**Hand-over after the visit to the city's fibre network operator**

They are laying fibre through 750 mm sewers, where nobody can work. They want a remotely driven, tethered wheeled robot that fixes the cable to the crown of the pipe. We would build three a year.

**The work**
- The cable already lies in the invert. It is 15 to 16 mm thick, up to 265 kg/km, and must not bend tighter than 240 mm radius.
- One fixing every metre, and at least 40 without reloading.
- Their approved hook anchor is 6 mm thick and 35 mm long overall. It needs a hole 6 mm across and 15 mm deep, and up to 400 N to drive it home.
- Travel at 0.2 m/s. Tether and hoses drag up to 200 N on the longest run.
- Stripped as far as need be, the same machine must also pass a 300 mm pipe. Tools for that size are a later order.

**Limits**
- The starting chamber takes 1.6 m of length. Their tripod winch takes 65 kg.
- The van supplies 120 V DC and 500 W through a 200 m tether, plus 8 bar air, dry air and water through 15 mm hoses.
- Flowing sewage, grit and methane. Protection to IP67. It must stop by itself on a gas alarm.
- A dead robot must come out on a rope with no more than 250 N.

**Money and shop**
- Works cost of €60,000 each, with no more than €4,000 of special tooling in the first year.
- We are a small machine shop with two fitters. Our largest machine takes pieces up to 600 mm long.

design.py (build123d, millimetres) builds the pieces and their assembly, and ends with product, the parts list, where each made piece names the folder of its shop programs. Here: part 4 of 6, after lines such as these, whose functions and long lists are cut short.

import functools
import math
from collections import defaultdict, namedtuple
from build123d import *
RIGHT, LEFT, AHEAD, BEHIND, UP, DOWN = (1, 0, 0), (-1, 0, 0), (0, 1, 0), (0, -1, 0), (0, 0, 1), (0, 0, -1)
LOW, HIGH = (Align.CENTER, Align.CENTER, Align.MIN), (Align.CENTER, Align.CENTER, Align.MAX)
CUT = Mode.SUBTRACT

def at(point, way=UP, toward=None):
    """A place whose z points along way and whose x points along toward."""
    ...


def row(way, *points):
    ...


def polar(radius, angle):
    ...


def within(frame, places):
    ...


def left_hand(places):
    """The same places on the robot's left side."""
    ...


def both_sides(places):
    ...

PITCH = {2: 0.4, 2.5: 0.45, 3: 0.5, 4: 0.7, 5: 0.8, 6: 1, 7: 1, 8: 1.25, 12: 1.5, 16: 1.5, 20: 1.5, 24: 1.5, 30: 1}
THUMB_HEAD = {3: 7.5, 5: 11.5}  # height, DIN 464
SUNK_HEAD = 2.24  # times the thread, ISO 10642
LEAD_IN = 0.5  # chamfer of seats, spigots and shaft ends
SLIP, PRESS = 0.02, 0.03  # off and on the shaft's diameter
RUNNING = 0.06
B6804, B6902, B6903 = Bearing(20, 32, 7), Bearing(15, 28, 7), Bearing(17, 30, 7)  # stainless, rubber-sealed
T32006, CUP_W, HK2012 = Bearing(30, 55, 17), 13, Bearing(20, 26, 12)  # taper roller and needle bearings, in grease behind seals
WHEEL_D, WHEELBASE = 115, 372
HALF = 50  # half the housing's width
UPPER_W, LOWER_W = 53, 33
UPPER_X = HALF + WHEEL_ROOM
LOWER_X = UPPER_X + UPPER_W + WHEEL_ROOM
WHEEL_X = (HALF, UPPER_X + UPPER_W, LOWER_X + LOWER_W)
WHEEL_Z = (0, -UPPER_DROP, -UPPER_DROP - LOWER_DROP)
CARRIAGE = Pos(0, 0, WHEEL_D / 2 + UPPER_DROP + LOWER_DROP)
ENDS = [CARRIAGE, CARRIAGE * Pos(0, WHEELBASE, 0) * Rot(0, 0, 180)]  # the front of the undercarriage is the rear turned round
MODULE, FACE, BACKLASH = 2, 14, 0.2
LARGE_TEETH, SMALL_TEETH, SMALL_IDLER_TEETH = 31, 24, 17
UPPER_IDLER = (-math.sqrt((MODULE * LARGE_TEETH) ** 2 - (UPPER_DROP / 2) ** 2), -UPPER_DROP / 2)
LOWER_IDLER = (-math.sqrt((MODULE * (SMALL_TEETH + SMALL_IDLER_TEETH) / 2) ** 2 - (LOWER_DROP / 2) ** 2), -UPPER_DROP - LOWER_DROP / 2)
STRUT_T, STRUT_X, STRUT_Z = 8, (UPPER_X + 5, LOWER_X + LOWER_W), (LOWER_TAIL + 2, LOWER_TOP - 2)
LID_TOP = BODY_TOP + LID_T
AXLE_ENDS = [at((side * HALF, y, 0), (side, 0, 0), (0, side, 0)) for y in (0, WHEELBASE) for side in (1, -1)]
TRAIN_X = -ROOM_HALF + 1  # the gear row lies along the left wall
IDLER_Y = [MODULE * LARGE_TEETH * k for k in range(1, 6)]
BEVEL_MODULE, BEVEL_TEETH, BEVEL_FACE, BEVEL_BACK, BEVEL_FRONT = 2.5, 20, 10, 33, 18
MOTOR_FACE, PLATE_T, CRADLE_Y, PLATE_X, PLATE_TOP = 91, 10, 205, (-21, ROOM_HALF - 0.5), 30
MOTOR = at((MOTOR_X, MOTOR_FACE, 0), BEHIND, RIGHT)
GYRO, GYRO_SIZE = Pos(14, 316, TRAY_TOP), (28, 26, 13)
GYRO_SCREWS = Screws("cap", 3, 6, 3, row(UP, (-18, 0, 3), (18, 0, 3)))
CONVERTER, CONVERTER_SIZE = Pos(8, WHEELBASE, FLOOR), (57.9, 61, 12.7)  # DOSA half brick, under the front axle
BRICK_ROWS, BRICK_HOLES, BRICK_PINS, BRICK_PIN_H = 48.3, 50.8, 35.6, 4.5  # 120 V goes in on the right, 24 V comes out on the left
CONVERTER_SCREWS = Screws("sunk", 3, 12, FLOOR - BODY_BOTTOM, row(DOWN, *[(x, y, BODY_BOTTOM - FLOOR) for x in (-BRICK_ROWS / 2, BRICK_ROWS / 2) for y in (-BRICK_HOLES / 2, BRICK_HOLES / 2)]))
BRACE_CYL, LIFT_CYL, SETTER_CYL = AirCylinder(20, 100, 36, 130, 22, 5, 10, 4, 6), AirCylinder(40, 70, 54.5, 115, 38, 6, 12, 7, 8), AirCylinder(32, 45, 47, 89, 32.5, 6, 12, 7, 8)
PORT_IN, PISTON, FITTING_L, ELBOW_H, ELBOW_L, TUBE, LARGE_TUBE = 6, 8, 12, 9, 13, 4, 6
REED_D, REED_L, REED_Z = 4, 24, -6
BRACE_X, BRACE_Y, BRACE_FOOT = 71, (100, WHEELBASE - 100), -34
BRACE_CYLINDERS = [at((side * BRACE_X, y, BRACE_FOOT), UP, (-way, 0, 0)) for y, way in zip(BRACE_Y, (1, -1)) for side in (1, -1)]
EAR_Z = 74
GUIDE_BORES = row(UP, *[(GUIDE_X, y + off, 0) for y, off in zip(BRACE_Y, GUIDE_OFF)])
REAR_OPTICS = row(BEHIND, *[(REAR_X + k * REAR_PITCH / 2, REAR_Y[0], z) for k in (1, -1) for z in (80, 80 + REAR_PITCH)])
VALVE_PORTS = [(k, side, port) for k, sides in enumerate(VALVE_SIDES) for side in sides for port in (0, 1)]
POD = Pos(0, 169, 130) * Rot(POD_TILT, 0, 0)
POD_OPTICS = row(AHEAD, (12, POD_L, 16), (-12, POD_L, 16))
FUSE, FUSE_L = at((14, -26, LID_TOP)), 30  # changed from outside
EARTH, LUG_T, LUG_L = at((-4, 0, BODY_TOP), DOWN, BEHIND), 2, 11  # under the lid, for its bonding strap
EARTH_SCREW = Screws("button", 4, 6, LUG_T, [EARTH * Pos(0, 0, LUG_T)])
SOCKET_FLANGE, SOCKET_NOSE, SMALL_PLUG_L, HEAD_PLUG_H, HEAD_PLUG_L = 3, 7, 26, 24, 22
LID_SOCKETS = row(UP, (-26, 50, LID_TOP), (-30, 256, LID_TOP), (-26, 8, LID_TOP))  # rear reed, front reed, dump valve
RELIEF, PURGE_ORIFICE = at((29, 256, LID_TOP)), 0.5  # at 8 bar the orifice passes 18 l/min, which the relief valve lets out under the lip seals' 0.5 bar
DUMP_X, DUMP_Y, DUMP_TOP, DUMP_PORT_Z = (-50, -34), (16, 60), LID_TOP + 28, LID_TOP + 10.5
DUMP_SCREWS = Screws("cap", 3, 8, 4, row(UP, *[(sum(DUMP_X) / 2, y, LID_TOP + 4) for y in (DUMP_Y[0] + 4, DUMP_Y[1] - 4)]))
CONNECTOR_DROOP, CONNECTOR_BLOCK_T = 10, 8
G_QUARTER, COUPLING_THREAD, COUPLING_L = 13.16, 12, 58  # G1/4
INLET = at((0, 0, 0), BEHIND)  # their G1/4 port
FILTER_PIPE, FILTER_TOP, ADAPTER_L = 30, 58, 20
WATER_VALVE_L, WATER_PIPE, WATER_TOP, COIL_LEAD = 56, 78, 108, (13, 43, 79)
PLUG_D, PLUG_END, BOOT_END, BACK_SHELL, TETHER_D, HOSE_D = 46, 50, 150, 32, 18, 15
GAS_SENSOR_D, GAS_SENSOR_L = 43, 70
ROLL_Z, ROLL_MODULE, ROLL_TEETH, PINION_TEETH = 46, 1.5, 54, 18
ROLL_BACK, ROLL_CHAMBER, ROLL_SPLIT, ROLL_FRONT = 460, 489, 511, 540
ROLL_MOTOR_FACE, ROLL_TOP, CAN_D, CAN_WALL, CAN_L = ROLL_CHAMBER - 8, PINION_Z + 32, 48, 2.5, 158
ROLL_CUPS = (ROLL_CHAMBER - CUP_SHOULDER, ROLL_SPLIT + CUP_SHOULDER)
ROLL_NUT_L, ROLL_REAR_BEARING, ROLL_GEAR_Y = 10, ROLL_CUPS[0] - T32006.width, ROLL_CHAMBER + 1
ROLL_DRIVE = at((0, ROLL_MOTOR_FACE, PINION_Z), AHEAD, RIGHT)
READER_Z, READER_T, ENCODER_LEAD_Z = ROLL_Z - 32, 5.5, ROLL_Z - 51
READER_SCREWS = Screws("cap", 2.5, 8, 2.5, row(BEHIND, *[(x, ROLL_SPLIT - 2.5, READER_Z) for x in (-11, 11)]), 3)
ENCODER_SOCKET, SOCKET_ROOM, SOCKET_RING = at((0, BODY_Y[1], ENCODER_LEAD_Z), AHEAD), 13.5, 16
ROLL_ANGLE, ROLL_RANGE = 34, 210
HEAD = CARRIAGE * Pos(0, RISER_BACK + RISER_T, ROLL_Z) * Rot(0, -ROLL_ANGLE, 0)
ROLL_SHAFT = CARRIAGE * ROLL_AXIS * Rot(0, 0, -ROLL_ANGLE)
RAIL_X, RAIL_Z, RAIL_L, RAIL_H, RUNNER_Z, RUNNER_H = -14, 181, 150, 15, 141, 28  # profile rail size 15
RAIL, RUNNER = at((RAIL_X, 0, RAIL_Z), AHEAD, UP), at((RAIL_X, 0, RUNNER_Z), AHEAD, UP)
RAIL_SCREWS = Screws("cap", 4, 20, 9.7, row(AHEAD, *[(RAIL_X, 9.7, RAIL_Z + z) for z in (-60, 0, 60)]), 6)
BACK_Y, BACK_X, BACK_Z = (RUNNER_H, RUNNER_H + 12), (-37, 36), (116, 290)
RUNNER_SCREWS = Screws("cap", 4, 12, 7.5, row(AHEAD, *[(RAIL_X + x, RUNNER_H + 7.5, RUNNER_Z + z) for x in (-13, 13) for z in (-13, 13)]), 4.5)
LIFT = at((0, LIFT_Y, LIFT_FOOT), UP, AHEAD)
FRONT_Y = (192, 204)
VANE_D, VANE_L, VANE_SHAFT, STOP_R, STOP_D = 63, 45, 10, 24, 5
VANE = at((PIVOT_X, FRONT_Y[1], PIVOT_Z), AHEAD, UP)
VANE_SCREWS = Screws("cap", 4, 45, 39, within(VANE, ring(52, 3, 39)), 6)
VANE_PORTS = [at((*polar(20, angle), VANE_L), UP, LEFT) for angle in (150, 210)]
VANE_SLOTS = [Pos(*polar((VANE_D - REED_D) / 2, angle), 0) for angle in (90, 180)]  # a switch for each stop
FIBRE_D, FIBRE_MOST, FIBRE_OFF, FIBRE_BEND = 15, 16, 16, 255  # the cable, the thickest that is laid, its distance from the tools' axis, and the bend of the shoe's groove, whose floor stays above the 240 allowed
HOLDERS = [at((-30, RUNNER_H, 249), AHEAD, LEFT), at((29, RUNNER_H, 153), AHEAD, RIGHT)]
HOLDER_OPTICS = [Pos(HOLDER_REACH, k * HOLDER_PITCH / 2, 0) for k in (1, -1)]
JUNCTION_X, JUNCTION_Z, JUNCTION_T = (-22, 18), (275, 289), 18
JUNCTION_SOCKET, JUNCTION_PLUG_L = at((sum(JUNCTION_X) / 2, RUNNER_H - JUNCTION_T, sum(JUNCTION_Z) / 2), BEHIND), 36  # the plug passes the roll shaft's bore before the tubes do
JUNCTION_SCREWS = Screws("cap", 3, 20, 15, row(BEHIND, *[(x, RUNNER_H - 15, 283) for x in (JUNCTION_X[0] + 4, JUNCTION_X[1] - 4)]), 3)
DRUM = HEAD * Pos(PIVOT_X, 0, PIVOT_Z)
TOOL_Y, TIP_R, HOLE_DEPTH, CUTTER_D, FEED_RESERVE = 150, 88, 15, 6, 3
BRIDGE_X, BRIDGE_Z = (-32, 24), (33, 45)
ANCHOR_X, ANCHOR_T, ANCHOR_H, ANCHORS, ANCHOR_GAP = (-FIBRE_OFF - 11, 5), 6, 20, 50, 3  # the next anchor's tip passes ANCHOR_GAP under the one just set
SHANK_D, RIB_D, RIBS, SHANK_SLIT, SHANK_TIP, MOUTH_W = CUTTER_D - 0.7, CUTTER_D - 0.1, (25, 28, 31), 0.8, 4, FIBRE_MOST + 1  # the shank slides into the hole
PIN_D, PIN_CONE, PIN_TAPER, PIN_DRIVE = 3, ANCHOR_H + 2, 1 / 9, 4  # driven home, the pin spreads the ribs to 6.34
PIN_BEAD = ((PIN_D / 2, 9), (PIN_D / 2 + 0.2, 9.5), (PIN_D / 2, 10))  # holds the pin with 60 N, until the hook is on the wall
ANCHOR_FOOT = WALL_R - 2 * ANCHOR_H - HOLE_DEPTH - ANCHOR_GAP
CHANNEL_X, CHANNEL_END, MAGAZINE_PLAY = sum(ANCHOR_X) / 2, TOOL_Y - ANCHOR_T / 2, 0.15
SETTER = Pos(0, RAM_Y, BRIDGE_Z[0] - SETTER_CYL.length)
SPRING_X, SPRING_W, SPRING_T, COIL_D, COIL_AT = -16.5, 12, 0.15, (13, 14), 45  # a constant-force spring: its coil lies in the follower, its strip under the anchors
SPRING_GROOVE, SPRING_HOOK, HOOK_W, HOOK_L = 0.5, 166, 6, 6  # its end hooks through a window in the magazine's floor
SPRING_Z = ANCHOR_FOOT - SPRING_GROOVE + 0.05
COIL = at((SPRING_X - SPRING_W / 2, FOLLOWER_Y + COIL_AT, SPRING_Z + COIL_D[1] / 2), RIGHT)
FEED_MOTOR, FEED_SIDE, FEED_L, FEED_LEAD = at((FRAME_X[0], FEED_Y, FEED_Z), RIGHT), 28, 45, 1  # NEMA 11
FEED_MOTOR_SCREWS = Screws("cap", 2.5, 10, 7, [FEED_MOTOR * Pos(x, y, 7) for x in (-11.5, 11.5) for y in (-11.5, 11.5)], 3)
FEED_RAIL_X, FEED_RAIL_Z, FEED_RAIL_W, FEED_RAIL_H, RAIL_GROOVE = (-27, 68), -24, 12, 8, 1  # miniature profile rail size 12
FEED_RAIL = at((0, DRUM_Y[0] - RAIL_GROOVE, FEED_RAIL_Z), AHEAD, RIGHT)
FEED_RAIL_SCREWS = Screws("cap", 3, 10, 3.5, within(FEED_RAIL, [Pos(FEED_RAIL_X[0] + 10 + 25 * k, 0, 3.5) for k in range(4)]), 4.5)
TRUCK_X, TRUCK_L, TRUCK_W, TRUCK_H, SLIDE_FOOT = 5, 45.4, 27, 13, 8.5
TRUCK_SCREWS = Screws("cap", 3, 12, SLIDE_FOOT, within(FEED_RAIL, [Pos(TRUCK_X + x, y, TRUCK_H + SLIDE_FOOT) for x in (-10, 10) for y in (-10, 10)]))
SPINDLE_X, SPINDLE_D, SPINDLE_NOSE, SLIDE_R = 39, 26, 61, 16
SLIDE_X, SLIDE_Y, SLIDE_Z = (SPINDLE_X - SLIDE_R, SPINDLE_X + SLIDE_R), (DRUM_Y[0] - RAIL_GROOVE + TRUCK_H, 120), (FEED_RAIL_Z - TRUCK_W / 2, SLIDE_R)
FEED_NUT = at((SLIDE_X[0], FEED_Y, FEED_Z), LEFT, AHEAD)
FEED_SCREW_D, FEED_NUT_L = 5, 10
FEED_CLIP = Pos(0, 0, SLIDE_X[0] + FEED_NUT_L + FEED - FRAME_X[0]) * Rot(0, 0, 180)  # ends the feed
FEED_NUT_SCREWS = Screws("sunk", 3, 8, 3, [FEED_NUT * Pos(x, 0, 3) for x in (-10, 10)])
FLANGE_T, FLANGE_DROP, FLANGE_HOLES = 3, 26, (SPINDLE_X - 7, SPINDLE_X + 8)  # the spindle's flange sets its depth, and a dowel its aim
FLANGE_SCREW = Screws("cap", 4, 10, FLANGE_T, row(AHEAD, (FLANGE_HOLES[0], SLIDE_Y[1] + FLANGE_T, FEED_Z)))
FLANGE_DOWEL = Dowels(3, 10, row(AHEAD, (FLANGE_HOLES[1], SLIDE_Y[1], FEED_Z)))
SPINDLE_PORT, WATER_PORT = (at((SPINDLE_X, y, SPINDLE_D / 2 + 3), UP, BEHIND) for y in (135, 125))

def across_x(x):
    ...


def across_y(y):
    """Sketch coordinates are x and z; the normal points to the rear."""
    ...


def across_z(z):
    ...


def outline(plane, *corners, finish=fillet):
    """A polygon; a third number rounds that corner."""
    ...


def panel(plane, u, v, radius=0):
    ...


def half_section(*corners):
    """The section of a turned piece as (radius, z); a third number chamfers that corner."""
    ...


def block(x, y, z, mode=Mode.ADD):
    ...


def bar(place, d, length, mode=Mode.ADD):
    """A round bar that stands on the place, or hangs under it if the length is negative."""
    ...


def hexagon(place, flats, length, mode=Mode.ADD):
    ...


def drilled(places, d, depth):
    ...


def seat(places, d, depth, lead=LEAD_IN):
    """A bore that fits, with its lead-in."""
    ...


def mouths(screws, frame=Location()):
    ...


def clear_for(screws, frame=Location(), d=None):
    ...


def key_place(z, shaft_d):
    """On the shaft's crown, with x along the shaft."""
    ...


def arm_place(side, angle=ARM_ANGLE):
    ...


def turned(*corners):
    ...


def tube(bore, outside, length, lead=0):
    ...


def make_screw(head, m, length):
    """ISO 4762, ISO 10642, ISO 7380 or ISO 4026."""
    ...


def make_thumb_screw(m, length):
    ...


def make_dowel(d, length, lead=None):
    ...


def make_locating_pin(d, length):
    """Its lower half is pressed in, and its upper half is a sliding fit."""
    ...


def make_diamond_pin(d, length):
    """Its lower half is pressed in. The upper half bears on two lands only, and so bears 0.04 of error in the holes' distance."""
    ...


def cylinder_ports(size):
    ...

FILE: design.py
def make_converter():
    with BuildPart() as converter:
        Box(*CONVERTER_SIZE, align=LOW)
        drilled(mouths(CONVERTER_SCREWS), CONVERTER_SCREWS.m, 6)
        for side, power, signals in ((1, 1, (-7.6, 7.6)), (-1, 2, (-7.6, 0, 7.6))):
            for y, d in ((-BRICK_PINS / 2, power), (BRICK_PINS / 2, power), *[(y, 1) for y in signals]):
                bar(Pos(side * BRICK_ROWS / 2, y, CONVERTER_SIZE[2]), d, BRICK_PIN_H)
    return converter.part


def make_fuse_holder():
    return turned((0, -FUSE_L), (5, -FUSE_L, LEAD_IN), (5, -12), (6, -12, 0.8), (6, 0), (8, 0), (8, 2), (7, 2), (7, 8, 1), (0, 8))


def make_relief_valve():
    with BuildPart() as valve:
        revolve(half_section((3, -7), (6, -7, 0.8), (6, 0), (7.5, 0), (7.5, 17, 1.5), (0, 17), (0, 13), (3, 13)), Axis.Z)
        with BuildSketch():
            RegularPolygon(17 / 2, 6, major_radius=False)
            Circle(3, mode=CUT)
        extrude(amount=6)
        drilled([Rot(0, 0, 90 * k) * at((7.5, 0, 10), RIGHT) for k in range(4)], 3, 7.5)
    return valve.part


def make_panel_socket(m):
    with BuildPart() as socket:
        revolve(half_section((0, -6), (m / 2, -6, LEAD_IN), (m / 2, SOCKET_FLANGE + SOCKET_NOSE, LEAD_IN), (0, SOCKET_FLANGE + SOCKET_NOSE)), Axis.Z)
        hexagon(Location(), m + 3, SOCKET_FLANGE)
    return socket.part


def plug_sleeve(m, length):
    seated, r = SOCKET_FLANGE + SOCKET_NOSE, m / 2 + 1.2
    return turned((m / 2, SOCKET_FLANGE + 1), (r, SOCKET_FLANGE + 1, 0.3), (r, seated + 3, 0.3), (r - 0.7, seated + 3), (r - 0.7, length, 1.5), (0, length), (0, seated), (m / 2, seated))


def make_small_plug():
    return plug_sleeve(8, SMALL_PLUG_L)


def make_junction_plug():
    return plug_sleeve(12, JUNCTION_PLUG_L)


def make_head_plug():
    with BuildPart() as plug:
        add(plug_sleeve(12, HEAD_PLUG_H + 6))
        bar(at((0, 0, HEAD_PLUG_H), RIGHT), 10, HEAD_PLUG_L)
    return plug.part


def make_dump_valve():
    x, (rear, front) = sum(DUMP_X) / 2, DUMP_Y
    with BuildPart() as valve:
        block(DUMP_X, DUMP_Y, (LID_TOP, LID_TOP + DUMP_SCREWS.grip))
        block(DUMP_X, (rear + 8, front - 8), (LID_TOP, DUMP_TOP))
        drilled([at((x, rear + 8, DUMP_PORT_Z), BEHIND), at((x, front - 8, DUMP_PORT_Z), AHEAD)], LARGE_TUBE, 9)
        clear_for(DUMP_SCREWS)
    return valve.part


def make_nut(m, flats, height):
    with BuildPart() as nut:
        add(tube(m, flats / math.cos(math.radians(30)), height, 0.1 * m))
        hexagon(Rot(0, 0, 30), flats, height, Mode.INTERSECT)
    return nut.part


def make_earth_lug():
    with BuildPart() as lug:
        bar(Location(), 8, LUG_T)
        block((0, LUG_L), (-2, 2), (0, LUG_T))
        clear_for(EARTH_SCREW, EARTH.inverse())
    return lug.part


def make_gyroscope():
    with BuildPart() as gyroscope:
        Box(*GYRO_SIZE, align=LOW)
        Box(44, 10, GYRO_SCREWS.grip, align=LOW)
        clear_for(GYRO_SCREWS)
    return gyroscope.part


def make_encoder_ring():
    hub, disc, length = 18.5, ROLL_SPLIT - ROLL_GEAR_Y - FACE - 1, ROLL_CUPS[1] - ROLL_GEAR_Y - FACE
    return turned((T32006.bore / 2, 0), (hub, 0), (hub, 1.5), (27, 1.5), (27, disc), (hub, disc), (hub, length), (T32006.bore / 2, length))


def make_encoder_reader():
    with BuildPart() as reader:
        block((-14, 14), (ROLL_SPLIT - READER_T, ROLL_SPLIT), (READER_Z - 4.5, READER_Z + 4.5))
        clear_for(READER_SCREWS)
    return reader.part


def make_socket():
    with BuildPart() as socket:
        revolve(half_section((0, -BACK_SHELL), (6, -BACK_SHELL), (11, 8 - BACK_SHELL), (11, -CONNECTOR_BLOCK_T), (12, -CONNECTOR_BLOCK_T, 0.8), (12, 0), (17, 0), (21, 4), (15, 4), (15, 20, 1), (0, 20)), Axis.Z)
        drilled([at((0, 0, -BACK_SHELL), DOWN)], 8, 10)
    return socket.part


def make_plug():
    r = PLUG_D / 2
    return turned((15, 4), (r, 4, 2), (r, 16, LEAD_IN), (r - 1.2, 16), (r - 1.2, 20), (r, 20, LEAD_IN), (r, 36, LEAD_IN), (r - 1.2, 36), (r - 1.2, 40), (r, 40, LEAD_IN), (r, PLUG_END, 1.5), (0, PLUG_END), (0, 20), (15, 20))

def make_boot():
    with BuildPart() as boot:
        with BuildSketch(Plane.XZ):
            with BuildLine():
                Spline((21, PLUG_END), (20.5, 72), (18, 92), (15, 118), (15.5, 138), (12, BOOT_END))
                Polyline((12, BOOT_END), (TETHER_D / 2, BOOT_END), (TETHER_D / 2, PLUG_END), (21, PLUG_END))
            make_face()
        revolve(axis=Axis.Z)
    return boot.part


def make_gas_sensor():
    r = GAS_SENSOR_D / 2
    return turned((0, -10), (10, -10, 0.8), (10, 0), (r, 0, 1), (r, GAS_SENSOR_L, LEAD_IN), (r - 1.5, GAS_SENSOR_L), (r - 1.5, GAS_SENSOR_L - 8), (0, GAS_SENSOR_L - 8))


def make_sensor_guard():
    r = GAS_SENSOR_D / 2 - 1.5
    return turned((0, GAS_SENSOR_L - 8), (r, GAS_SENSOR_L - 8), (r, GAS_SENSOR_L - 1, 1), (0, GAS_SENSOR_L - 1))


def make_coupling(key):
    """The nipple's neck is a key with so many sides (0: round), which enters no other socket."""
    neck = Pos(0, 0, 36)
    with BuildPart() as coupling:
        revolve(half_section((0, -COUPLING_THREAD), (G_QUARTER / 2, -COUPLING_THREAD, 0.8), (G_QUARTER / 2, 0), (9, 0), (9, 12), (11, 12, 1), (11, 22, 0.6), (10, 22), (10, 26), (11, 26, 0.6), (11, 36, 1), (6, 36), (6, 40), (9, 40), (9, COUPLING_L, 1),
                             (0, COUPLING_L)), Axis.Z)
        with BuildSketch(Plane(neck)):
            if key:
                RegularPolygon(8.8, key)
            else:
                Circle(8)
        extrude(amount=4)
        for z in (0, 42):
            hexagon(Pos(0, 0, z), 19, 9)
        drilled([Pos(0, 0, COUPLING_L)], HOSE_D, 12)
        drilled([Pos(0, 0, COUPLING_L)], 7, COUPLING_L + COUPLING_THREAD)
    return coupling.part


def make_air_filter():
    foot, outlet = Pos(0, FILTER_PIPE, 0), at((0, FILTER_PIPE, FILTER_TOP), RIGHT)
    with BuildPart() as strainer:
        hexagon(INLET, 17, -14)
        bar(INLET, 14, -FILTER_PIPE)
        bar(foot * Pos(0, 0, -8), 15, 16)
        bar(foot, 12, FILTER_TOP + 7)
        hexagon(foot * Pos(0, 0, 12), 14, 24)
        hexagon(foot * Pos(0, 0, 39), 12, 5)
        bar(outlet, 11.5, 14)
        bar(outlet, 9.5, 28)
        drilled([INLET], G_QUARTER, 10)
        drilled([INLET], 6, FILTER_PIPE)
        bar(foot * Pos(0, 0, -4), 7, FILTER_TOP + 8, CUT)
        bar(outlet, 6, 28, CUT)
    return strainer.part


def make_adapter():
    with BuildPart() as adapter:
        hexagon(INLET, 17, -14)
        bar(INLET, 9, -ADAPTER_L)
        drilled([INLET], G_QUARTER, 10)
        drilled([INLET], PURGE_ORIFICE, ADAPTER_L)
        drilled([at((0, ADAPTER_L, 0), AHEAD)], TUBE, 8)
    return adapter.part


def make_water_valve():
    foot = Pos(3, WATER_PIPE, 0)
    with BuildPart() as valve:
        extrude(panel(across_z(-12), (-20, 20), (0, WATER_VALVE_L), 4), amount=31)
        bar(INLET * Pos(3, 0, -WATER_VALVE_L), 13, WATER_VALVE_L - WATER_PIPE)
        bar(foot * Pos(0, 0, -8), 15, 16)
        bar(foot, 10, WATER_TOP)
        hexagon(foot * Pos(0, 0, WATER_TOP - 31), 15, 24)
        bar(at((3, WATER_PIPE, WATER_TOP - 14), LEFT), 6, 18)
        bar(at((-15, WATER_PIPE + 4, WATER_TOP - 14), BEHIND), 14, 14)  # the knob that sets the flow
        for corner in [Pos(x, y, 19) for x in (-16.5, 16.5) for y in (4.5, WATER_VALVE_L - 4.5)]:  # the screws of its bonnet
            bar(corner, 5.5, 2)
            hexagon(corner * Pos(0, 0, 2), 2.5, -1.5, CUT)
        extrude(panel(across_z(12), (-21, 21), (-1, WATER_VALVE_L + 1)) - panel(across_z(12), (-19.6, 19.6), (0.4, WATER_VALVE_L - 0.4), 3.6), amount=0.5, mode=CUT)  # the bonnet's seam
        drilled([INLET], G_QUARTER, 10)
        drilled([INLET * Pos(1.5, 0, 0)], 5, WATER_PIPE)
        drilled([foot * Pos(0, 0, WATER_TOP)], 5, WATER_TOP + 3)
    return valve.part


def make_valve_coil():
    with BuildPart() as coil:
        extrude(panel(across_z(19), (-13, 13), (18, 50), 3), amount=36)
        extrude(panel(across_z(55), (-13, 13), (22, 50), 3), amount=28)
        extrude(panel(across_z(22), (-11, 11), (10, 20), 2), amount=26)
        bar(Pos(0, 38, 83), 16, 4)
        for x, head in ((-6, 3), (0, 5), (6, 3)):  # the heads on its plug
            bar(at((x, 10, 35), BEHIND), head, 1)
        drilled([at(COIL_LEAD, RIGHT)], 4.5, 8)
    return coil.part


def rail_section(play):
    return outline(across_x(0), *[(side * (y + play), z) for side, order in ((1, 1), (-1, -1)) for y, z in ((7.5, 0), (7.5, 5), (5.5, 7), (5.5, 10), (7.5, 12), (7.5, RAIL_H + play))[::order]])


def make_rail():
    with BuildPart() as rail:
        extrude(rail_section(0), amount=RAIL_L / 2, both=True)
        clear_for(RAIL_SCREWS, RAIL.inverse())
    return rail.part


def make_runner():
    with BuildPart() as runner:
        block((-30.7, 30.7), (-17, 17), (4.3, RUNNER_H))
        extrude(rail_section(SLIP), amount=RAIL_L / 2, both=True, mode=CUT)
        drilled(mouths(RUNNER_SCREWS, RUNNER.inverse()), RUNNER_SCREWS.m, 5)
    return runner.part


def make_feed_rail():
    with BuildPart() as rail:
        block(FEED_RAIL_X, (-FEED_RAIL_W / 2, FEED_RAIL_W / 2), (0, FEED_RAIL_H))
        for side in (1, -1):
            bar(at((FEED_RAIL_X[0], side * FEED_RAIL_W / 2, FEED_RAIL_H - 2.5), RIGHT), 2.4, FEED_RAIL_X[1] - FEED_RAIL_X[0], CUT)
        clear_for(FEED_RAIL_SCREWS, FEED_RAIL.inverse())
    return rail.part


def make_feed_carriage():
    ends, half = (TRUCK_X - TRUCK_L / 2, TRUCK_X + TRUCK_L / 2), FEED_RAIL_W / 2 + SLIP
    with BuildPart() as carriage:
        block(ends, (-TRUCK_W / 2, TRUCK_W / 2), (3, TRUCK_H))
        block(ends, (-half, half), (0, FEED_RAIL_H + SLIP), CUT)
        for side in (1, -1):
            bar(at((ends[0], side * half, FEED_RAIL_H - 2.5), RIGHT), 2.4, TRUCK_L)
        drilled(mouths(TRUCK_SCREWS, FEED_RAIL.inverse()), TRUCK_SCREWS.m, 4)
    return carriage.part


def make_vane_actuator():
    with BuildPart() as case:
        revolve(half_section((VANE_SHAFT / 2 + RUNNING, 0), (VANE_D / 2, 0, 1), (VANE_D / 2, VANE_L, 1), (0, VANE_L), (0, 20), (VANE_SHAFT / 2 + RUNNING, 20)), Axis.Z)
        bar(Pos(0, 0, 10), VANE_SHAFT + 6.2, 10, CUT)
        clear_for(VANE_SCREWS, VANE.inverse())
        drilled(VANE_PORTS, 5, 7)
        drilled([slot * Pos(0, 0, VANE_L) for slot in VANE_SLOTS], REED_D + 0.1, REED_L)
    return case.part


def make_vane_shaft():
    with BuildPart() as shaft:
        revolve(half_section((0, -20), (VANE_SHAFT / 2 - 0.01, -20, LEAD_IN), (VANE_SHAFT / 2 - 0.01, 10), (VANE_SHAFT / 2 + 3, 10), (VANE_SHAFT / 2 + 3, 20), (0, 20)), Axis.Z)
        block((0, VANE_SHAFT / 2 + 1.2), (-1.5, 1.5), (-18, -6))
    return shaft.part


def make_feed_motor():
    half = FEED_SIDE / 2
    with BuildPart() as motor:
        extrude(outline(Plane.XY, *[(x * half, y * half, 1.2) for x, y in ((1, 1), (-1, 1), (-1, -1), (1, -1))], finish=chamfer), amount=-FEED_L)
        bar(Location(), 22, 2)
        drilled([Pos(0, 0, 2)], FEED_SCREW_D + RUNNING, 14)
        drilled(mouths(FEED_MOTOR_SCREWS, FEED_MOTOR.inverse()), FEED_MOTOR_SCREWS.m, 4)
    return motor.part


def make_feed_screw():
    r, groove = FEED_SCREW_D / 2, FEED_CLIP.position.Z
    return turned((0, -12), (r, -12), (r, groove), (2, groove), (2, groove + 0.75), (r, groove + 0.75), (r, groove + 3, LEAD_IN), (0, groove + 3))


def make_feed_nut():
    with BuildPart() as nut:
        with BuildSketch():
            SlotOverall(28, 12)
        extrude(amount=FEED_NUT_SCREWS.grip)
        bar(Location(), 10, -FEED_NUT_L)
        drilled([Pos(0, 0, FEED_NUT_SCREWS.grip)], FEED_SCREW_D, 13)
        clear_for(FEED_NUT_SCREWS, FEED_NUT.inverse())
    return nut.part


def make_spindle():
    head = at((SPINDLE_X - 13, TOOL_Y, 0), RIGHT)
    with BuildPart() as spindle:
        bar(at((SPINDLE_X, SLIDE_Y[0], 0), AHEAD), SPINDLE_D - SLIP, 78)
        bar(at((SPINDLE_X, SLIDE_Y[0], 0), AHEAD), 16, TOOL_Y - SLIDE_Y[0])
        with BuildSketch(across_y(SLIDE_Y[1])):
            with Locations((SPINDLE_X, 0)):
                Circle(SLIDE_R - 1)
            add(panel(Plane.XY, (SPINDLE_X - SPINDLE_D / 2, SPINDLE_X + SPINDLE_D / 2), (-FLANGE_DROP, 0), 3))
        extrude(amount=-FLANGE_T)
        clear_for(FLANGE_SCREW)
        seat([place * Rot(180, 0, 0) for place in FLANGE_DOWEL.places], FLANGE_DOWEL.d, FLANGE_T, 0.3)
        bar(head, 19, 26)
        bar(head, 10, SPINDLE_NOSE - SPINDLE_X + 13)
        bar(SPINDLE_PORT, 11, -8)
        bar(WATER_PORT, 8, -8)
        drilled([SPINDLE_PORT], 7, 7)
        drilled([WATER_PORT], 5, 5)
        drilled([at((SPINDLE_NOSE, TOOL_Y, 0), RIGHT)], 8 + RUNNING, 25)
    return spindle.part


def make_spindle_shaft():
    return turned((0, -25), (4, -25), (4, 2, 0.3), (2.5, 2), (2.5, -6), (0, -6))


def make_cutter():
    """A hollow diamond cutter: the water comes up its middle, and the slot across its tip lets it and the cuttings out."""
    tip, r = TIP_R - SPINDLE_NOSE, CUTTER_D / 2
    with BuildPart() as cutter:
        revolve(half_section((0, -5), (2.5, -5, 0.4), (2.5, 2), (r - 0.2, 2), (r - 0.2, tip - 5), (r, tip - 5), (r, tip, 0.4), (0, tip)), Axis.Z)
        hexagon(Pos(0, 0, 2), 7, 3.5)
        drilled([Pos(0, 0, tip)], 2, tip + 5)
        block((-CUTTER_D, CUTTER_D), (-0.4, 0.4), (tip - 2, tip), CUT)
    return cutter.part


def pin_section(end):
    """The anchor's pin up to a height, and the bore that it sits in."""
    return [(0, 0), (PIN_D / 2, 0), *PIN_BEAD, (PIN_D / 2, PIN_CONE), ((PIN_D - PIN_TAPER * (end - PIN_CONE)) / 2, end), (0, end)]


def make_anchor():
    """A J-shaped hook for the cable under a slit, ribbed shank, which a taper pin spreads once it is in the hole."""
    tip, core = ANCHOR_H + HOLE_DEPTH, SHANK_D / 2
    ribs = [corner for z in RIBS for corner in ((core, z - 0.6), (RIB_D / 2, z), (core, z + 0.6))]
    left, right, floor = -FIBRE_OFF - MOUTH_W / 2, -FIBRE_OFF + MOUTH_W / 2, ANCHOR_H - FIBRE_MOST - 0.25
    with BuildPart() as anchor:
        with BuildSketch(), Locations((CHANNEL_X, 0)):
            SlotOverall(ANCHOR_X[1] - ANCHOR_X[0], ANCHOR_T)
        extrude(amount=ANCHOR_H)
        revolve(half_section((0, ANCHOR_H), (core, ANCHOR_H), *ribs, (core, tip - 3), (SHANK_TIP / 2, tip), (0, tip)), Axis.Z)
        revolve(half_section(*pin_section(tip)), Axis.Z, mode=CUT)
        block((-SHANK_SLIT / 2, SHANK_SLIT / 2), (-ANCHOR_T, ANCHOR_T), (ANCHOR_H, tip), CUT)
        block((-SETTER_CYL.rod / 2 - 0.5, ANCHOR_X[1]), (-ANCHOR_T, ANCHOR_T), (0, PIN_DRIVE), CUT)  # room for the ram
        extrude(outline(across_y(ANCHOR_T / 2), (left - 1, ANCHOR_H), (left, ANCHOR_H - 3), (left, floor, MOUTH_W / 2 - 0.1), (right, floor, MOUTH_W / 2 - 0.1), (right, ANCHOR_H - 3), (right + 1, ANCHOR_H)), amount=ANCHOR_T, mode=CUT)
    return anchor.part


def make_anchor_pin():
    return turned(*pin_section(ANCHOR_H + HOLE_DEPTH - PIN_DRIVE))


def make_magazine_spring():
    inner, under, t = SPRING_HOOK - SPRING_T, BRIDGE_Z[1] + SPRING_GROOVE, SPRING_T
    with BuildPart() as spring:
        bar(COIL, COIL_D[1], SPRING_W)
        bar(COIL, COIL_D[0], SPRING_W, CUT)
        block((SPRING_X - SPRING_W / 2, SPRING_X + SPRING_W / 2), (SPRING_HOOK, COIL.position.Y + 0.5), (SPRING_Z + 0.02, SPRING_Z + 0.02 + t))
        extrude(outline(across_x(SPRING_X), (inner, SPRING_Z + 0.02 + t), (inner, under - t), (SPRING_HOOK + HOOK_L, under - t), (SPRING_HOOK + HOOK_L, under), (SPRING_HOOK, under), (SPRING_HOOK, SPRING_Z + 0.02 + t)), amount=HOOK_W / 2, both=True)
    return spring.part


def make_barrel_sensor(reach):
    with BuildPart() as sensor:
        revolve(half_section((0, -reach), (2.5, -reach, 0.3), (2.5, 4), (0, 4)), Axis.Z)
        hexagon(Location(), 7, 2.5)
    return sensor.part


def make_latch():
    with BuildPart() as latch:
        revolve(half_section((0, -6.5), (4, -6.5, LEAD_IN), (4, 6), (5, 6), (5, 11), (8, 14), (8, 18, 1.5), (0, 18)), Axis.Z)
        hexagon(Location(), 10, 5)
    return latch.part


def make_junction():
    with BuildPart() as junction:
        extrude(panel(across_y(RUNNER_H), JUNCTION_X, JUNCTION_Z, 1.5), amount=JUNCTION_T)
        bar(JUNCTION_SOCKET, 12, SOCKET_FLANGE + SOCKET_NOSE)
        clear_for(JUNCTION_SCREWS)
    return junction.part


# ---------------------------------------------------------------- where the turning pieces stand


def on_axle(side, x, centre, angle):
    """A place on a shaft across the robot: z points outward, x toward the key."""
    return CARRIAGE * at((side * x, *centre), (side, 0, 0), (0, *polar(1, angle)))


def meshed(angle, *gears):
    """The angle of a tooth of each gear of a train; a gear is its centre and its teeth."""
    angles = [angle]
    for (a, teeth_a), (b, teeth_b) in zip(gears, gears[1:]):
        towards = math.degrees(math.atan2(b[1] - a[1], b[0] - a[0]))
        angles.append(towards + 180 + 180 / teeth_b - (angles[-1] - towards) * teeth_a / teeth_b)
    return angles


def lifted(places, z):
    return [place * Pos(0, 0, z) for place in places]


def flipped(places):
    return [place * Rot(180, 0, 0) for place in places]


def keys_at(places, z, shaft_d, depth):
    return [place * key_place(z, shaft_d) * Pos(0, 0, -depth) for place in places]


TRAIN_Y = [0, *IDLER_Y, WHEELBASE]
TRAIN_ANGLES = meshed(0, *[((y, 0), LARGE_TEETH) for y in TRAIN_Y])
TRAIN = [on_axle(1, TRAIN_X, (y, 0), angle) for y, angle in zip(TRAIN_Y, TRAIN_ANGLES)]
TRAIN_BODIES = ["rear axle", *[f"idler {k + 1}" for k in range(len(IDLER_Y))], "front axle"]
AXLES, AXLE_BODIES = lifted([TRAIN[0], TRAIN[-1]], -TRAIN_X), [TRAIN_BODIES[0], TRAIN_BODIES[-1]]
AXLE_SEATS, AXLE_SEAT_BODIES = within(CARRIAGE, AXLE_ENDS), [body for body in AXLE_BODIES for _ in range(2)]
IDLER_PINS = within(CARRIAGE, row(RIGHT, *[(-HALF, y, 0) for y in IDLER_Y]))
CORNERS = {"right rear": (1, 0), "left front": (-1, 1), "left rear": (-1, 0), "right front": (1, 1)}


def corner_train(side, end):
    """Base wheel, upper idler, middle wheel, lower idler and lowest wheel of one corner."""
    centres = [(end * WHEELBASE + (1 - 2 * end) * y, z) for y, z in ((0, WHEEL_Z[0]), UPPER_IDLER, (0, WHEEL_Z[1]), LOWER_IDLER, (0, WHEEL_Z[2]))]
    angles = meshed(TRAIN_ANGLES[-end], *zip(centres[:3], [LARGE_TEETH] * 3))
    angles += meshed(angles[-1], *zip(centres[2:], (SMALL_TEETH, SMALL_IDLER_TEETH, SMALL_TEETH)))[1:]
    return [on_axle(side, x, centre, angle) for x, centre, angle in zip((WHEEL_X[0], UPPER_X, WHEEL_X[1], LOWER_X, WHEEL_X[2]), centres, angles)]


BASE_WHEELS, UPPER_IDLERS, MIDDLE_WHEELS, LOWER_IDLERS, LOWEST_WHEELS = (list(places) for places in zip(*[corner_train(*corner) for corner in CORNERS.values()]))
BASE_BODIES = [AXLE_BODIES[end] for _, end in CORNERS.values()]
UPPER_BODIES, MIDDLE_BODIES, LOWER_BODIES, LOWEST_BODIES = ([f"{corner} {stage}" for corner in CORNERS] for stage in ("upper idler", "middle wheel", "lower idler", "lowest wheel"))
WHEELS, WHEEL_BODIES = BASE_WHEELS + MIDDLE_WHEELS + LOWEST_WHEELS, BASE_BODIES + MIDDLE_BODIES + LOWEST_BODIES
SHAFT_BACKS = lifted(MIDDLE_WHEELS, -UPPER_W) + lifted(LOWEST_WHEELS, -LOWER_W)
CORNER_FRAMES = [*ENDS, CARRIAGE * Rot(0, 0, 180), CARRIAGE * Pos(0, WHEELBASE, 0)]
STRUTS = [*ENDS, *[end * Pos(0, 0, sum(STRUT_Z)) * Rot(0, 180, 0) for end in ENDS]]
DRIVE = CARRIAGE * MOTOR * Rot(0, 0, 180 / BEVEL_TEETH)
PINION = DRIVE * Pos(0, 0, MOTOR_FACE) * Rot(180, 0, 0)
ROLL_PINION = CARRIAGE * ROLL_DRIVE * Rot(0, 0, 90 + 180 / PINION_TEETH + (ROLL_ANGLE + 180) * ROLL_TEETH / PINION_TEETH)
BRACES, BRACE_BODIES = [CARRIAGE * Pos(0, y, 0) for y in BRACE_Y], ["rear brace", "front brace"]
ARMS, ARM_BODIES = [brace * arm_place(side) for brace in BRACES for side in (1, -1)], [f"{side} {end} arm" for end in ("rear", "front") for side in ("right", "left")]
ARM_BRACES = [body for body in BRACE_BODIES for _ in range(2)]
CYLINDERS = within(CARRIAGE, BRACE_CYLINDERS)
BRACE_THROTTLES = [place * port * Rot(0, 0, turn) for k, place in enumerate(CYLINDERS) for port, turn in zip(cylinder_ports(BRACE_CYL), (90, 180 * (k in (1, 2))))]  # the lower one points up, the upper one inward
GUIDE_AXES = [CARRIAGE * place for bore in GUIDE_BORES for place in both_sides([bore])]
EAR_HOLES = [at((x * BRACE_CYL.side / 2, y * BRACE_CYL.holes / 2, EAR_Z - BRACE_FOOT), (x, 0, 0)) for x in (1, -1) for y in (1, -1)]
OPTICS = within(CARRIAGE, REAR_OPTICS + within(POD, POD_OPTICS)) + [HEAD * holder * place for holder in HOLDERS for place in HOLDER_OPTICS]
OPTIC_BODIES = ["carriage"] * 6 + ["lift"] * 4
CAMERAS, LAMPS = (0, 1, 4, 6, 8), (2, 3, 5, 7, 9)
ROLL_BEARINGS = [ROLL_SHAFT * at((0, 0, y), way) for y, way in zip(ROLL_CUPS, (DOWN, UP))]
PINION_BEARING = ROLL_PINION * Pos(0, 0, ROLL_SPLIT - ROLL_MOTOR_FACE)
CAN = CARRIAGE * ROLL_DRIVE
CAN_CAP = CAN * Pos(0, 0, -CAN_L) * Rot(180, 0, 0)
SMALL_SOCKETS = [*within(CARRIAGE, [*LID_SOCKETS, ENCODER_SOCKET]), CAN_CAP * Pos(0, 0, 3)]
DRUM_BEARINGS = within(DRUM, row(AHEAD, (0, BACK_Y[1] - B6804.width, 0), (0, FRONT_Y[0], 0)))
SPINDLE = DRUM * at((SPINDLE_NOSE, TOOL_Y, 0), RIGHT)
ANCHOR_PLACES, ANCHOR_BODIES = [DRUM * Pos(0, TOOL_Y + k * ANCHOR_T, ANCHOR_FOOT) for k in range(ANCHORS)], ["anchor"] + ["drum"] * (ANCHORS - 1)
LIFT_PORTS, SETTER_PORTS = within(HEAD * LIFT, cylinder_ports(LIFT_CYL)), within(DRUM * SETTER, cylinder_ports(SETTER_CYL))
THROTTLES = [port * Rot(0, 0, turn) for port, turn in zip(LIFT_PORTS + SETTER_PORTS, (-90, -90, 90, 180))] + within(HEAD * VANE, VANE_PORTS)


# ---------------------------------------------------------------- parts list

ALUMINIUM, BLACK, GOLD = ("aluminium 6061-T6", "aluminium"), ("aluminium 6061-T6", "black anodised"), ("aluminium 6061-T6", "#c9a040 anodised")
SHEET, STAINLESS_SHEET = ("aluminium 5052-H32", "aluminium"), ("stainless steel 304", "stainless steel")
STAINLESS, HARDENED, BRASS = ("stainless steel 303", "stainless steel"), ("stainless steel 420", "stainless steel"), ("brass C360", "brass")
ACETAL, RED_RUBBER, LAMINATE = ("acetal (POM)", "light grey plastic"), ("rubber NBR", "#a8232e rubber"), ("FR4", "green plastic")
NYLON = ("PA12", "#26292b plastic")
NITRILE, NICKEL, MOULDED = ("rubber NBR", "black rubber"), ("brass", "nickel"), ("PBT-GF30", "black plastic")
STANDARDS = {"cap": "ISO4762", "sunk": "ISO10642", "button": "ISO7380", "set": "ISO4026"}
PIECES, BODIES, COPIES = {}, defaultdict(list, carriage=[]), defaultdict(list)


def fit(name, piece, entry, places, bodies):
    """Enters a piece in the parts list and gives its copies; bodies is one name, or one for each place."""
    PIECES[name] = entry
    for k, place in enumerate(places):
        COPIES[name].append(place)
        BODIES[bodies if isinstance(bodies, str) else bodies[k]].append(f"{name}-{k + 1}")
    return [place * piece for place in places]


def made(name, maker, stuff, places=(CARRIAGE,), bodies="carriage", **words):
    return fit(name, maker(), {"folder": maker.__name__.removeprefix("make_"), "material": stuff[0], "finish": stuff[1], **words}, places, bodies)


def bought(name, piece, sold_as, stuff, grams, places=(CARRIAGE,), bodies="carriage", **words):
    return fit(name, piece, {"bought": sold_as, "material": stuff[0], "finish": stuff[1], **({"grams": grams} if grams else {}), **words}, places, bodies)


def screwed(name, screws, frames=(CARRIAGE,), bodies="carriage"):
    bodies = bodies if isinstance(bodies, str) else [body for body in bodies for _ in screws.places]
    places = [frame * place for frame in frames for place in screws.places]
    return bought(name, make_screw(screws.head, screws.m, screws.length), f"{STANDARDS[screws.head]} M{screws.m}x{screws.length}", STAINLESS_SHEET, 0, places, bodies)


def sealed(name, screws, frames=(CARRIAGE,)):
    """Countersunk screws with an O-ring under the head, for holes through the housing's floor and lid."""
    m, length, head = screws.m, screws.length, (SUNK_HEAD - 1) * screws.m / 2
    places = [frame * place for frame in frames for place in screws.places]
    return bought(name, make_screw("sunk", m, length), f"self-sealing countersunk screw M{m} x {length} with O-ring, stainless A2", STAINLESS_SHEET, round(m * m * length / 150, 1), places, threads=thread(True, m, length - head, [Pos(0, 0, -head)]))


def thumbed(name, screws, frame, body):
    m, length = screws.m, screws.length
    return bought(name, make_thumb_screw(m, length), f"knurled thumb screw M{m} x {length}, with collar, head {4 * m} x {THUMB_HEAD[m]}", STAINLESS, round(m ** 3 / 7, 1), within(frame, screws.places), body, threads=thread(True, m, length))


def pinned(name, dowels, frames=(CARRIAGE,), bodies="carriage"):
    places = [frame * place * Pos(0, 0, -dowels.length / 2) for frame in frames for place in dowels.places]
    return bought(name, make_dowel(dowels.d, dowels.length), f"ISO2338 {dowels.d}x{dowels.length}", STAINLESS, 0, places, bodies)


def round_of(dowels):
    return dowels._replace(places=dowels.places[:1])


def sliding(name, dowels, frame, body):
    """The first pin of a pair under a piece that is lifted off by hand."""
    d, length = dowels.d, dowels.length
    places = [frame * dowels.places[0] * Pos(0, 0, -length / 2)]
    return bought(name, make_locating_pin(d, length), f"round locating pin {d} x {length}, shank {d + PRESS:g} h6, head f7, stainless", STAINLESS, round(d * d * length / 160, 1), places, body)


def diamond(name, dowels, frames=(CARRIAGE,), bodies="carriage", side=1):
    """The second pin of a pair; its head stands on that side of the joint."""
    d, length = dowels.d, dowels.length
    places = [frame * dowels.places[1] * Rot(90 - 90 * side, 0, 0) * Pos(0, 0, -length / 2) for frame in frames]
    return bought(name, make_diamond_pin(d, length), f"diamond locating pin {d} x {length}, shank {d + PRESS:g} h6, head f7, stainless", STAINLESS, round(d * d * length / 190, 1), places, bodies)


def at_corners(screws):
    """The same screws at all four corners, in the order of CORNERS."""
    return screws._replace(places=[CARRIAGE.inverse() * end * place for places in (screws.places, left_hand(screws.places)) for end in ENDS for place in places])


def on_braces(name, sets):
    """One set of screws for each brace, on both of its sides."""
    places = [brace * place for brace, screws in zip(BRACES, sets) for place in both_sides(screws.places)]
    return screwed(name, sets[0]._replace(places=[Location()]), places, [body for body in BRACE_BODIES for _ in range(len(places) // 2)])


def thread(male, d, length, places=(Location(),), pitch=None):
    return [{"male": male, "d": d, "pitch": pitch or PITCH[d], "from": xyz(place), "to": xyz(place * Pos(0, 0, -length))} for place in places]


def xyz(place):
    return [round(value, 3) for value in (place.position if isinstance(place, Location) else place)]


def axis_of(place):
    return Plane(place).z_dir


def every(name):
    return [f"{name}-{k + 1}" for k in range(len(COPIES[name]))]


def pairs(first, second, join):
    return [[a, b, join] for a, b in zip(first, second)]


def joint(name, kind, on, place, axis=None, moves=None, **words):
    return {"name": name, "type": kind, "on": on, "moves": moves or name, "at": xyz(place), "axis": xyz(axis or axis_of(place)), **words}


def geared(follows, drive, ratio, *between, **words):
    return {"follows": follows, "drive": drive, "ratio": ratio, "between": list(between), **words}


# ---------------------------------------------------------------- steps of assembly


def put(name, way=1, travel=120, only=None, with_=(), path=None):
    """Steps for the copies of a piece, each along its own axis (1 or -1) or from a given side; only picks copies by number."""
    sides = defaultdict(list)
    for k, place in enumerate(COPIES[name], 1):
        if only is None or k in only:
            side = tuple(xyz(axis_of(place) * way if isinstance(way, int) else way))
            sides[side, k if with_ else 0] += [f"{piece}-{k}" for piece in (name, *with_)]
    return [{"put": names, **({"path": [xyz(move) for move in path]} if path else {"from": list(side), "travel": travel})} for (side, _), names in sides.items()]


def aside(group, steps, way=UP, travel=200, path=None):
    """Builds a group on the bench, then fits it."""
    return [{"group": group, "steps": steps}, {"put": [f"@{group}"], **({"path": [xyz(move) for move in path]} if path else {"from": xyz(way), "travel": travel})}]


def put_bearing(name, way, only=None):
    return put(f"{name} inner ring", way, only=only, with_=[f"{name} outer ring"])


def put_optics(*numbers):
    steps = []
    for k in numbers:
        kind, among = ("Camera", CAMERAS) if k - 1 in CAMERAS else ("Lamp", LAMPS)
        steps += aside(f"optic {k}", put("Optic housing", only=[k]) + put("Window", -1, only=[k]) + put(kind, -1, only=[among.index(k - 1) + 1]), axis_of(OPTICS[k - 1]), 40)
    return steps


def numbers(k, count):
    """The numbers of the k-th set of so many copies."""
    return range(k * count + 1, (k + 1) * count + 1)


def put_wheel(k):
    seat = Plane(WHEELS[k - 1])
    return put("Wheel key", only=[k], path=[seat.x_dir * 6, seat.z_dir * 60]) + aside(f"wheel {k}", put("Wheel hub", only=[k]) + put("Tyre", only=[k]), seat.z_dir, 60)

def drive_train_steps():
    steps = put("Housing") + put("Idler pin", -1)
    for k in range(1, len(IDLER_Y) + 1):
        steps += aside(f"idler {k}", put("Large idler", only=[k]) + put("Large bush", only=[k]), path=[(22, 0, 0), (0, 0, 110)])
    steps += put("Idler clip", UP) + put("Earth stud") + put("Earth lug", only=[2]) + put("Earth nut") + put("Small socket", only=[4])
    motor = put("Motor plate") + put("Needle bearing", -1, only=[2]) + put("Needle bearing", -1, only=[1]) + put("Pinion shaft") + put("Travel motor", -1, with_=["Travel motor shaft"]) + put("Motor screw")
    motor += put("Thrust washer", -1) + put("Short axle key", only=[3]) + put("Mitre pinion", -1) + put("Pinion washer") + put("Pinion screw") + put("Motor cradle", AHEAD)
    steps += aside("travel motor", motor) + put("Floor screw")
    steps += put("Axle gear", only=[1], path=[(3, 0, 0), (0, -6, 0), (0, 0, 110)]) + put("Mitre gear", path=[(0, -10, 0), (0, 0, 110)]) + put("Axle gear", only=[2], path=[(16, 0, 0), (0, 0, 110)])
    steps += put("Converter") + put("Converter screw")
    steps += aside("rear axle", put("Rear axle") + put("Long axle key"), RIGHT) + aside("front axle", put("Front axle") + put("Short axle key", only=[1]), RIGHT)
    steps += put_bearing("Axle bearing", 1) + put("Cap O-ring")
    for k, place in enumerate(AXLE_SEATS, 1):
        steps += aside(f"seal cap {k}", put("Seal cap", only=[k]) + put("Axle seal", only=[k]), axis_of(place), 50)
    return steps + put("Seal cap screw") + [step for name in ("Board tray", "Tray screw", "Gear guard", "Guard screw", "Standoff", "Drive board", "Control board", "Board screw", "Gyroscope", "Gyroscope screw") for step in put(name)]


def lid_steps():
    fittings = [step for first in (1, 2) for step in put("Valve fitting", only=range(first, len(VALVE_PORTS) + 1, 2))]
    manifold = put("Manifold") + put("Gallery plug") + fittings + put("Large fitting", only=[1, 2]) + put("Air valve") + put("Spindle valve") + put("Valve screw") + put("Valve cover") + put("Valve cover screw") + put("Silencer")
    pod = put("Pod") + put_optics(5, 6) + put("Pod elbow") + put("Small gland", only=[1]) + put("Pod cord") + put("Pod lid") + put("Pod lid screw") + put("Pod cheek", RIGHT) + put("Pod cheek left", LEFT) + put("Pod screw")
    lid = put("Lid") + put("Tether gland") + put("Fuse holder") + put("Head socket") + put("Small socket", only=[1, 2, 3]) + put("Small gland", only=[2]) + put("Eye bolt", only=[2]) + put("Purge elbow") + put("Purge fitting") + put("Relief valve")
    lid += put("Dump valve") + put("Dump valve screw") + put("Small plug", only=[3]) + aside("rear cameras", put("Rear camera block") + put("Grommet") + put("Rear cord", DOWN) + put_optics(1, 2, 3, 4)) + put("Rear block screw")
    lid += put("Earth lug", only=[1]) + put("Earth screw") + put("Lead bung") + aside("manifold", manifold) + put("Manifold screw") + aside("pod", pod) + put("Cheek screw")
    return put("Lid cord") + aside("lid", lid) + put("Lid screw")


def brace_steps():
    steps = put("Side block", RIGHT) + put("Side block left", LEFT) + put("Side screw") + put("Rub strip") + put("Rub strip screw") + put("Regulator") + put("Guide bush", only=numbers(0, 4)) + put("Guide bush", only=numbers(1, 4))
    for k in range(4):
        switch = put("Reed switch", only=[k // 2 + 1]) if k % 2 else []
        steps += aside(f"brace cylinder {k + 1}", put("Brace cylinder", only=[k + 1], with_=["Brace rod"]) + put("Brace throttle", only=numbers(k, 2)) + switch, LEFT if k % 2 else RIGHT, 60)
    steps += put("Brace foot screw") + put("Side plate", RIGHT, only=[1]) + put("Side plate", LEFT, only=[2]) + put("Side plate screw") + put("Ear screw") + put("Small plug", only=[1, 2]) + put("Head plug")
    for k, brace in enumerate(BRACE_BODIES):
        block_name, plate_name = (("Arm block", "Top plate"), ("Front arm block", "Front top plate"))[k]
        yoke = put(plate_name)
        for n, name in zip(numbers(k, 2), (block_name, f"{block_name} left")):
            yoke += aside(f"guided block {n}", put(name) + put("Guide rod", -1, only=[n]) + put("Guide rod screw", only=[n]) + put("Arm block screw", only=[n]), DOWN)
        yoke += put("Top plate screw", only=numbers(k, 4))
        for n in numbers(k, 2):
            yoke += put("Friction shim", only=[n]) + aside(f"arm {n}", put("Arm stub", only=[n]) + put("Arm bar", only=[n]) + put("Lap screw", only=numbers(n - 1, 2)) + put("Arm pad", only=[n]), AHEAD, 40) + put("Pivot screw", only=[n])
        steps += aside(brace, yoke, travel=260)
    return steps + put("Brace rod screw")


def roll_steps():
    shaft = put("Roll cover") + put_bearing("Roll bearing", 1, [2]) + put("Roll seal", 1, only=[2]) + put_bearing("Pinion bearing", -1) + put("Encoder reader", BEHIND) + put("Reader screw") + put("Roll cord", BEHIND)
    shaft += aside("dowelled shaft", put("Roll shaft") + put("Riser dowel"), AHEAD) + put("Encoder ring", -1) + put("Short axle key", only=[2]) + put("Roll gear", -1)
    unit = put("Roll housing") + put_bearing("Roll bearing", 1, [1]) + put("Roll seal", 1, only=[1]) + put("Roll motor", -1, with_=["Roll motor shaft"]) + put("Roll motor screw") + put("Roll pinion")
    unit += put("Roll dowel") + put("Roll diamond pin") + aside("roll shaft", shaft, AHEAD) + put("Roll cover screw") + put("Roll nut", -1)
    unit += aside("motor can", put("Motor can") + put("Can O-ring") + put("Can cap") + put("Small socket", only=[5]) + put("Small plug", only=[5]), BEHIND) + put("Can screw")
    return put("Small plug", only=[4]) + aside("roll unit", unit + put("Socket O-ring", -1), AHEAD) + put("Roll screw")


def magazine_steps():
    follower = put("Magazine spring", path=[Vector(BEHIND) * (HOOK_L + 1), axis_of(DRUM) * 60]) + put("Follower") + put("Follower grip")
    steps = put("Magazine") + put("Latch") + put("Anchor guide dowel") + put("Anchor guide diamond pin") + follower + put("Anchor", with_=["Anchor pin"])
    return steps + put("Magazine end", AHEAD) + put("Magazine end screw") + put("Magazine cover", AHEAD, 400) + put("Magazine cover screw") + put("Anchor guide") + put("Anchor guide screw")


def drum_steps():
    up, right = axis_of(DRUM), Plane(DRUM).x_dir
    slide = put("Drill slide") + put("Feed nut") + put("Feed nut screw") + put("Spindle dowel") + put("Spindle", AHEAD, with_=["Spindle shaft"]) + put("Spindle flange screw")
    slide += put("Spindle screw") + put("Cutter") + put("Large fitting", only=[3]) + put("Water fitting")
    cheek = put("Drum cheek") + put("Trunnion", -1) + put("Trunnion liner") + put("Feed rail") + put("Feed rail screw") + put("Feed carriage", right) + aside("drill slide", slide, AHEAD, 80) + put("Carriage screw")
    drill = put("Drill frame") + put("Feed motor", -1, with_=["Feed screw"]) + put("Feed motor screw") + put("Home sensor")
    setter = put("Setter cylinder", with_=["Setter rod"]) + put("Setter sensor", -1) + put("Throttle", only=[3, 4])
    steps = put("Bridge") + put("Cheek dowel") + put("Cheek diamond pin") + put("End plate dowel") + put("End plate diamond pin")
    steps += put("Magazine dowel") + put("Magazine diamond pin") + aside("drum cheek", cheek, BEHIND, 160) + put("Bridge rear screw")
    steps += aside("drill", drill, -right) + put("Frame screw") + put("Frame foot screw") + put("Feed clip", AHEAD, 30) + aside("setter", setter, path=[-up * 9, -right * 90]) + put("Setter screw") + put("Ram")
    steps += aside("anchor sensor", put("Sensor block") + put("Anchor sensor"), right) + put("Sensor block screw") + put("Drum web", AHEAD, 160) + put("Web rear screw")
    return steps + aside("end plate", put("End plate") + put("Stop pin"), AHEAD) + put("Bridge front screw") + put("Web front screw")


def head_steps():
    up = axis_of(HEAD)
    frame = put("Head back") + put_bearing("Drum bearing", 1, [1]) + put("Base dowel") + put("Base diamond pin") + put("Head base", AHEAD) + put("Base screw") + put("Junction", BEHIND) + put("Junction screw")
    for k in range(2):
        frame += aside(f"head camera {k + 1}", put("Optic holder", only=[k + 1]) + put_optics(7 + 2 * k, 8 + 2 * k), BEHIND) + put("Holder screw", only=numbers(k, 2))
    frame += aside("cable guide", put("Guide bar") + put("Guide fork", AHEAD) + put("Fork screw"), up) + put("Guide screw")
    steps = put("Riser", AHEAD) + put("Riser screw") + put("Lift bracket", AHEAD) + put("Lift bracket screw") + put("Rail") + put("Rail screw") + put("Runner", up, 160)
    lift = put("Lift cylinder", with_=["Lift rod"]) + put("Lift sensor") + put("Throttle", only=[1, 2])
    steps += aside("head frame", frame, AHEAD) + put("Runner screw") + aside("lift cylinder", lift, Plane(HEAD).x_dir) + put("Shelf screw") + put("Lift rod screw") + put("Junction plug", travel=40)
    steps += aside("drum", drum_steps(), path=[Vector(AHEAD) * 12, up * 200]) + aside("head front", put("Head front") + put_bearing("Drum bearing", -1, [2]), AHEAD, 160) + put("Front dowel", -1) + put("Front diamond pin", -1) + put("Front screw")
    steps += put("Vane actuator", travel=100, with_=["Vane shaft"]) + put("Vane screw") + put("Throttle", only=[5, 6]) + put("Vane switch") + put("Guide roller", AHEAD) + put("Roller pin")
    post = put("Guide post") + put("Post top screw") + put("Front saddle", BEHIND) + put("Front saddle screw") + put("Cable shoe", AHEAD) + put("Shoe screw")
    steps += aside("magazine", magazine_steps(), path=[up * 7, -Plane(HEAD).x_dir * 150]) + put("Magazine screw") + put("Cable trough") + put("Trough screw")  # in service it comes off with the drum swung
    return steps + aside("guide post", post, up) + put("Post screw") + put("Post plate", AHEAD) + put("Post plate screw") + put("Guide hook", AHEAD) + put("Hook screw")


def put_stage(k, stage, size):
    """An extension block with its shaft, gears and pillow block, at the k-th corner."""
    n, out = k + 1, axis_of(BASE_WHEELS[k])
    shaft, idler = ([n], [n + len(IDLER_Y)]) if stage == "Upper" else ([n + 4], [n])
    steps = put(f"{stage} block" + " left" * (k // 2), only=[k % 2 + 1]) + put_bearing("Outer bearing", 1, shaft) + put_bearing("Inner bearing", -1, shaft) + put(f"{stage} shaft", only=[n])
    steps += put("Gear key", only=shaft) + put(f"{size} shaft gear", -1, only=[n]) + put("Shaft washer", only=shaft) + put("Shaft screw", only=shaft)
    steps += aside(f"{stage.lower()} idler {n}", put(f"{size} idler", only=idler) + put(f"{size} bush", only=idler), -out, 40) + put(f"{stage} idler pin", only=[n])
    steps += aside(f"{stage.lower()} pillow block {n}", put(f"{stage} pillow block", only=[n]) + put_bearing("Pillow bearing", -1, shaft), UP, 60) + put(f"{stage} pillow screw", only=numbers(k, 2))
    return aside(f"{stage.lower()} stage {n}", steps, out)


def undercarriage_steps():
    steps = put("Saddle dowel", -1) + put("Saddle diamond pin") + put("Cross member", DOWN) + put("Saddle screw") + put("Cross dowel") + put("Eye bolt", only=[1], travel=60) + put("Hub shim")
    for k, n in enumerate(range(1, 5)):
        steps += put_wheel(n) + put("Large wheel gear", only=[n]) + put("Gear screw", only=numbers(k, 4)) + put("Stub screw", only=[n])
        steps += put_stage(k, "Upper", "Large") + put("Cross screw", only=numbers(k, 2))
        steps += put_wheel(n + 4) + put("Small wheel gear", only=[n]) + put("Gear screw", only=numbers(k + 4, 4)) + put("Stub screw", only=[n + 4])
        steps += put_stage(k, "Lower", "Small") + put("Strut", DOWN, only=[n]) + put("Strut upper screw", only=numbers(k, 2)) + put("Strut lower screw", only=numbers(k, 4))
        steps += put_wheel(n + 8) + put("Hub cap", only=[n]) + put("Hub cap screw", only=numbers(k, 8)) + put("Hub screw", only=[n])
    return steps + put("Upper block screw") + put("Tie") + put("Tie screw")


def tail_steps():
    steps = aside("rear plate", put("Rear plate") + put("Lead O-ring"), BEHIND) + put("Rear plate screw") + put("Eye bolt", only=[3]) + put("Gas sensor O-ring") + put("Gas sensor", with_=["Sensor guard"])
    steps += put("Left hose bracket", BEHIND, 160) + put("Right hose bracket", BEHIND, 160) + put("Bracket screw") + put("Small gland", only=[3], travel=80)
    steps += aside("connector", put("Connector block") + put("Socket")) + put("Connector screw") + put("Plug", with_=["Boot"])
    return steps + put("Dry air adapter", LEFT) + put("Air filter") + put("Water valve", with_=["Valve coil"]) + put("Water elbow") + put("Coupling") + put("Dry air coupling") + put("Water coupling")


# ---------------------------------------------------------------- cables, tubes and hoses

BEND = 3.1  # radius of a bend, in diameters
LANES, SHAFT_RING, SHAFT_SLOTS = (12, 6.5, 17, 22), 6.8, (48, 5, -38, -72)  # where the tubes of each side lie on the lid and in the roll shaft
DRUM_SLOTS = [(4.8, -20), (3.8, -90), (4.8, 30), (4.8, 80), (4.8, 130), (4.8, 180)]  # radius and angle of the lines in the trunnion
GREY, WHITE, RED, GREEN, BLUE, DARK = "#b9bdc0 plastic", "white plastic", "#b5301f plastic", "#2f7a3c plastic", "#2b78c0 plastic", "black rubber"
EARTHED = "#8fb31f plastic"
MAINS_FORK, SUPPLY_FORK = (30, WHEELBASE, 26), (0, WHEELBASE, 26)  # where the converter's leads lose their sheaths


def line(d, finish, *legs):
    """A cable along a row of corners, each of them rounded; a leg is a body, a frame and its corners."""
    corners = [(body, (frame * Pos(point)).position) for body, frame, *points in legs for point in points]
    ways = [(b - a).normalized() for (_, a), (_, b) in zip(corners, corners[1:])]
    through = [(*corners[0], ways[0])]
    for (body, point), before, after in zip(corners[1:], ways, ways[1:]):
        reach = BEND * d * math.tan(math.radians(before.get_angle(after)) / 2)
        through += [(body, point - before * reach, before), (body, point + after * reach, after)]
    through.append((*corners[-1], ways[-1]))
    return {"d": d, "finish": finish, "through": [[body, xyz(point), xyz(way)] for k, (body, point, way) in enumerate(through) if k == 0 or (point - through[k - 1][1]).length > 0.2]}


def cores(d, body, frame, *corners):
    """Both wires of a load, side by side."""
    return [line(d, finish, (body, frame * Pos(k * d, k * d, k * d), *corners)) for k, finish in ((0.45, RED), (-0.45, DARK))]


def fixed(*corners):
    return ("carriage", CARRIAGE, *corners)
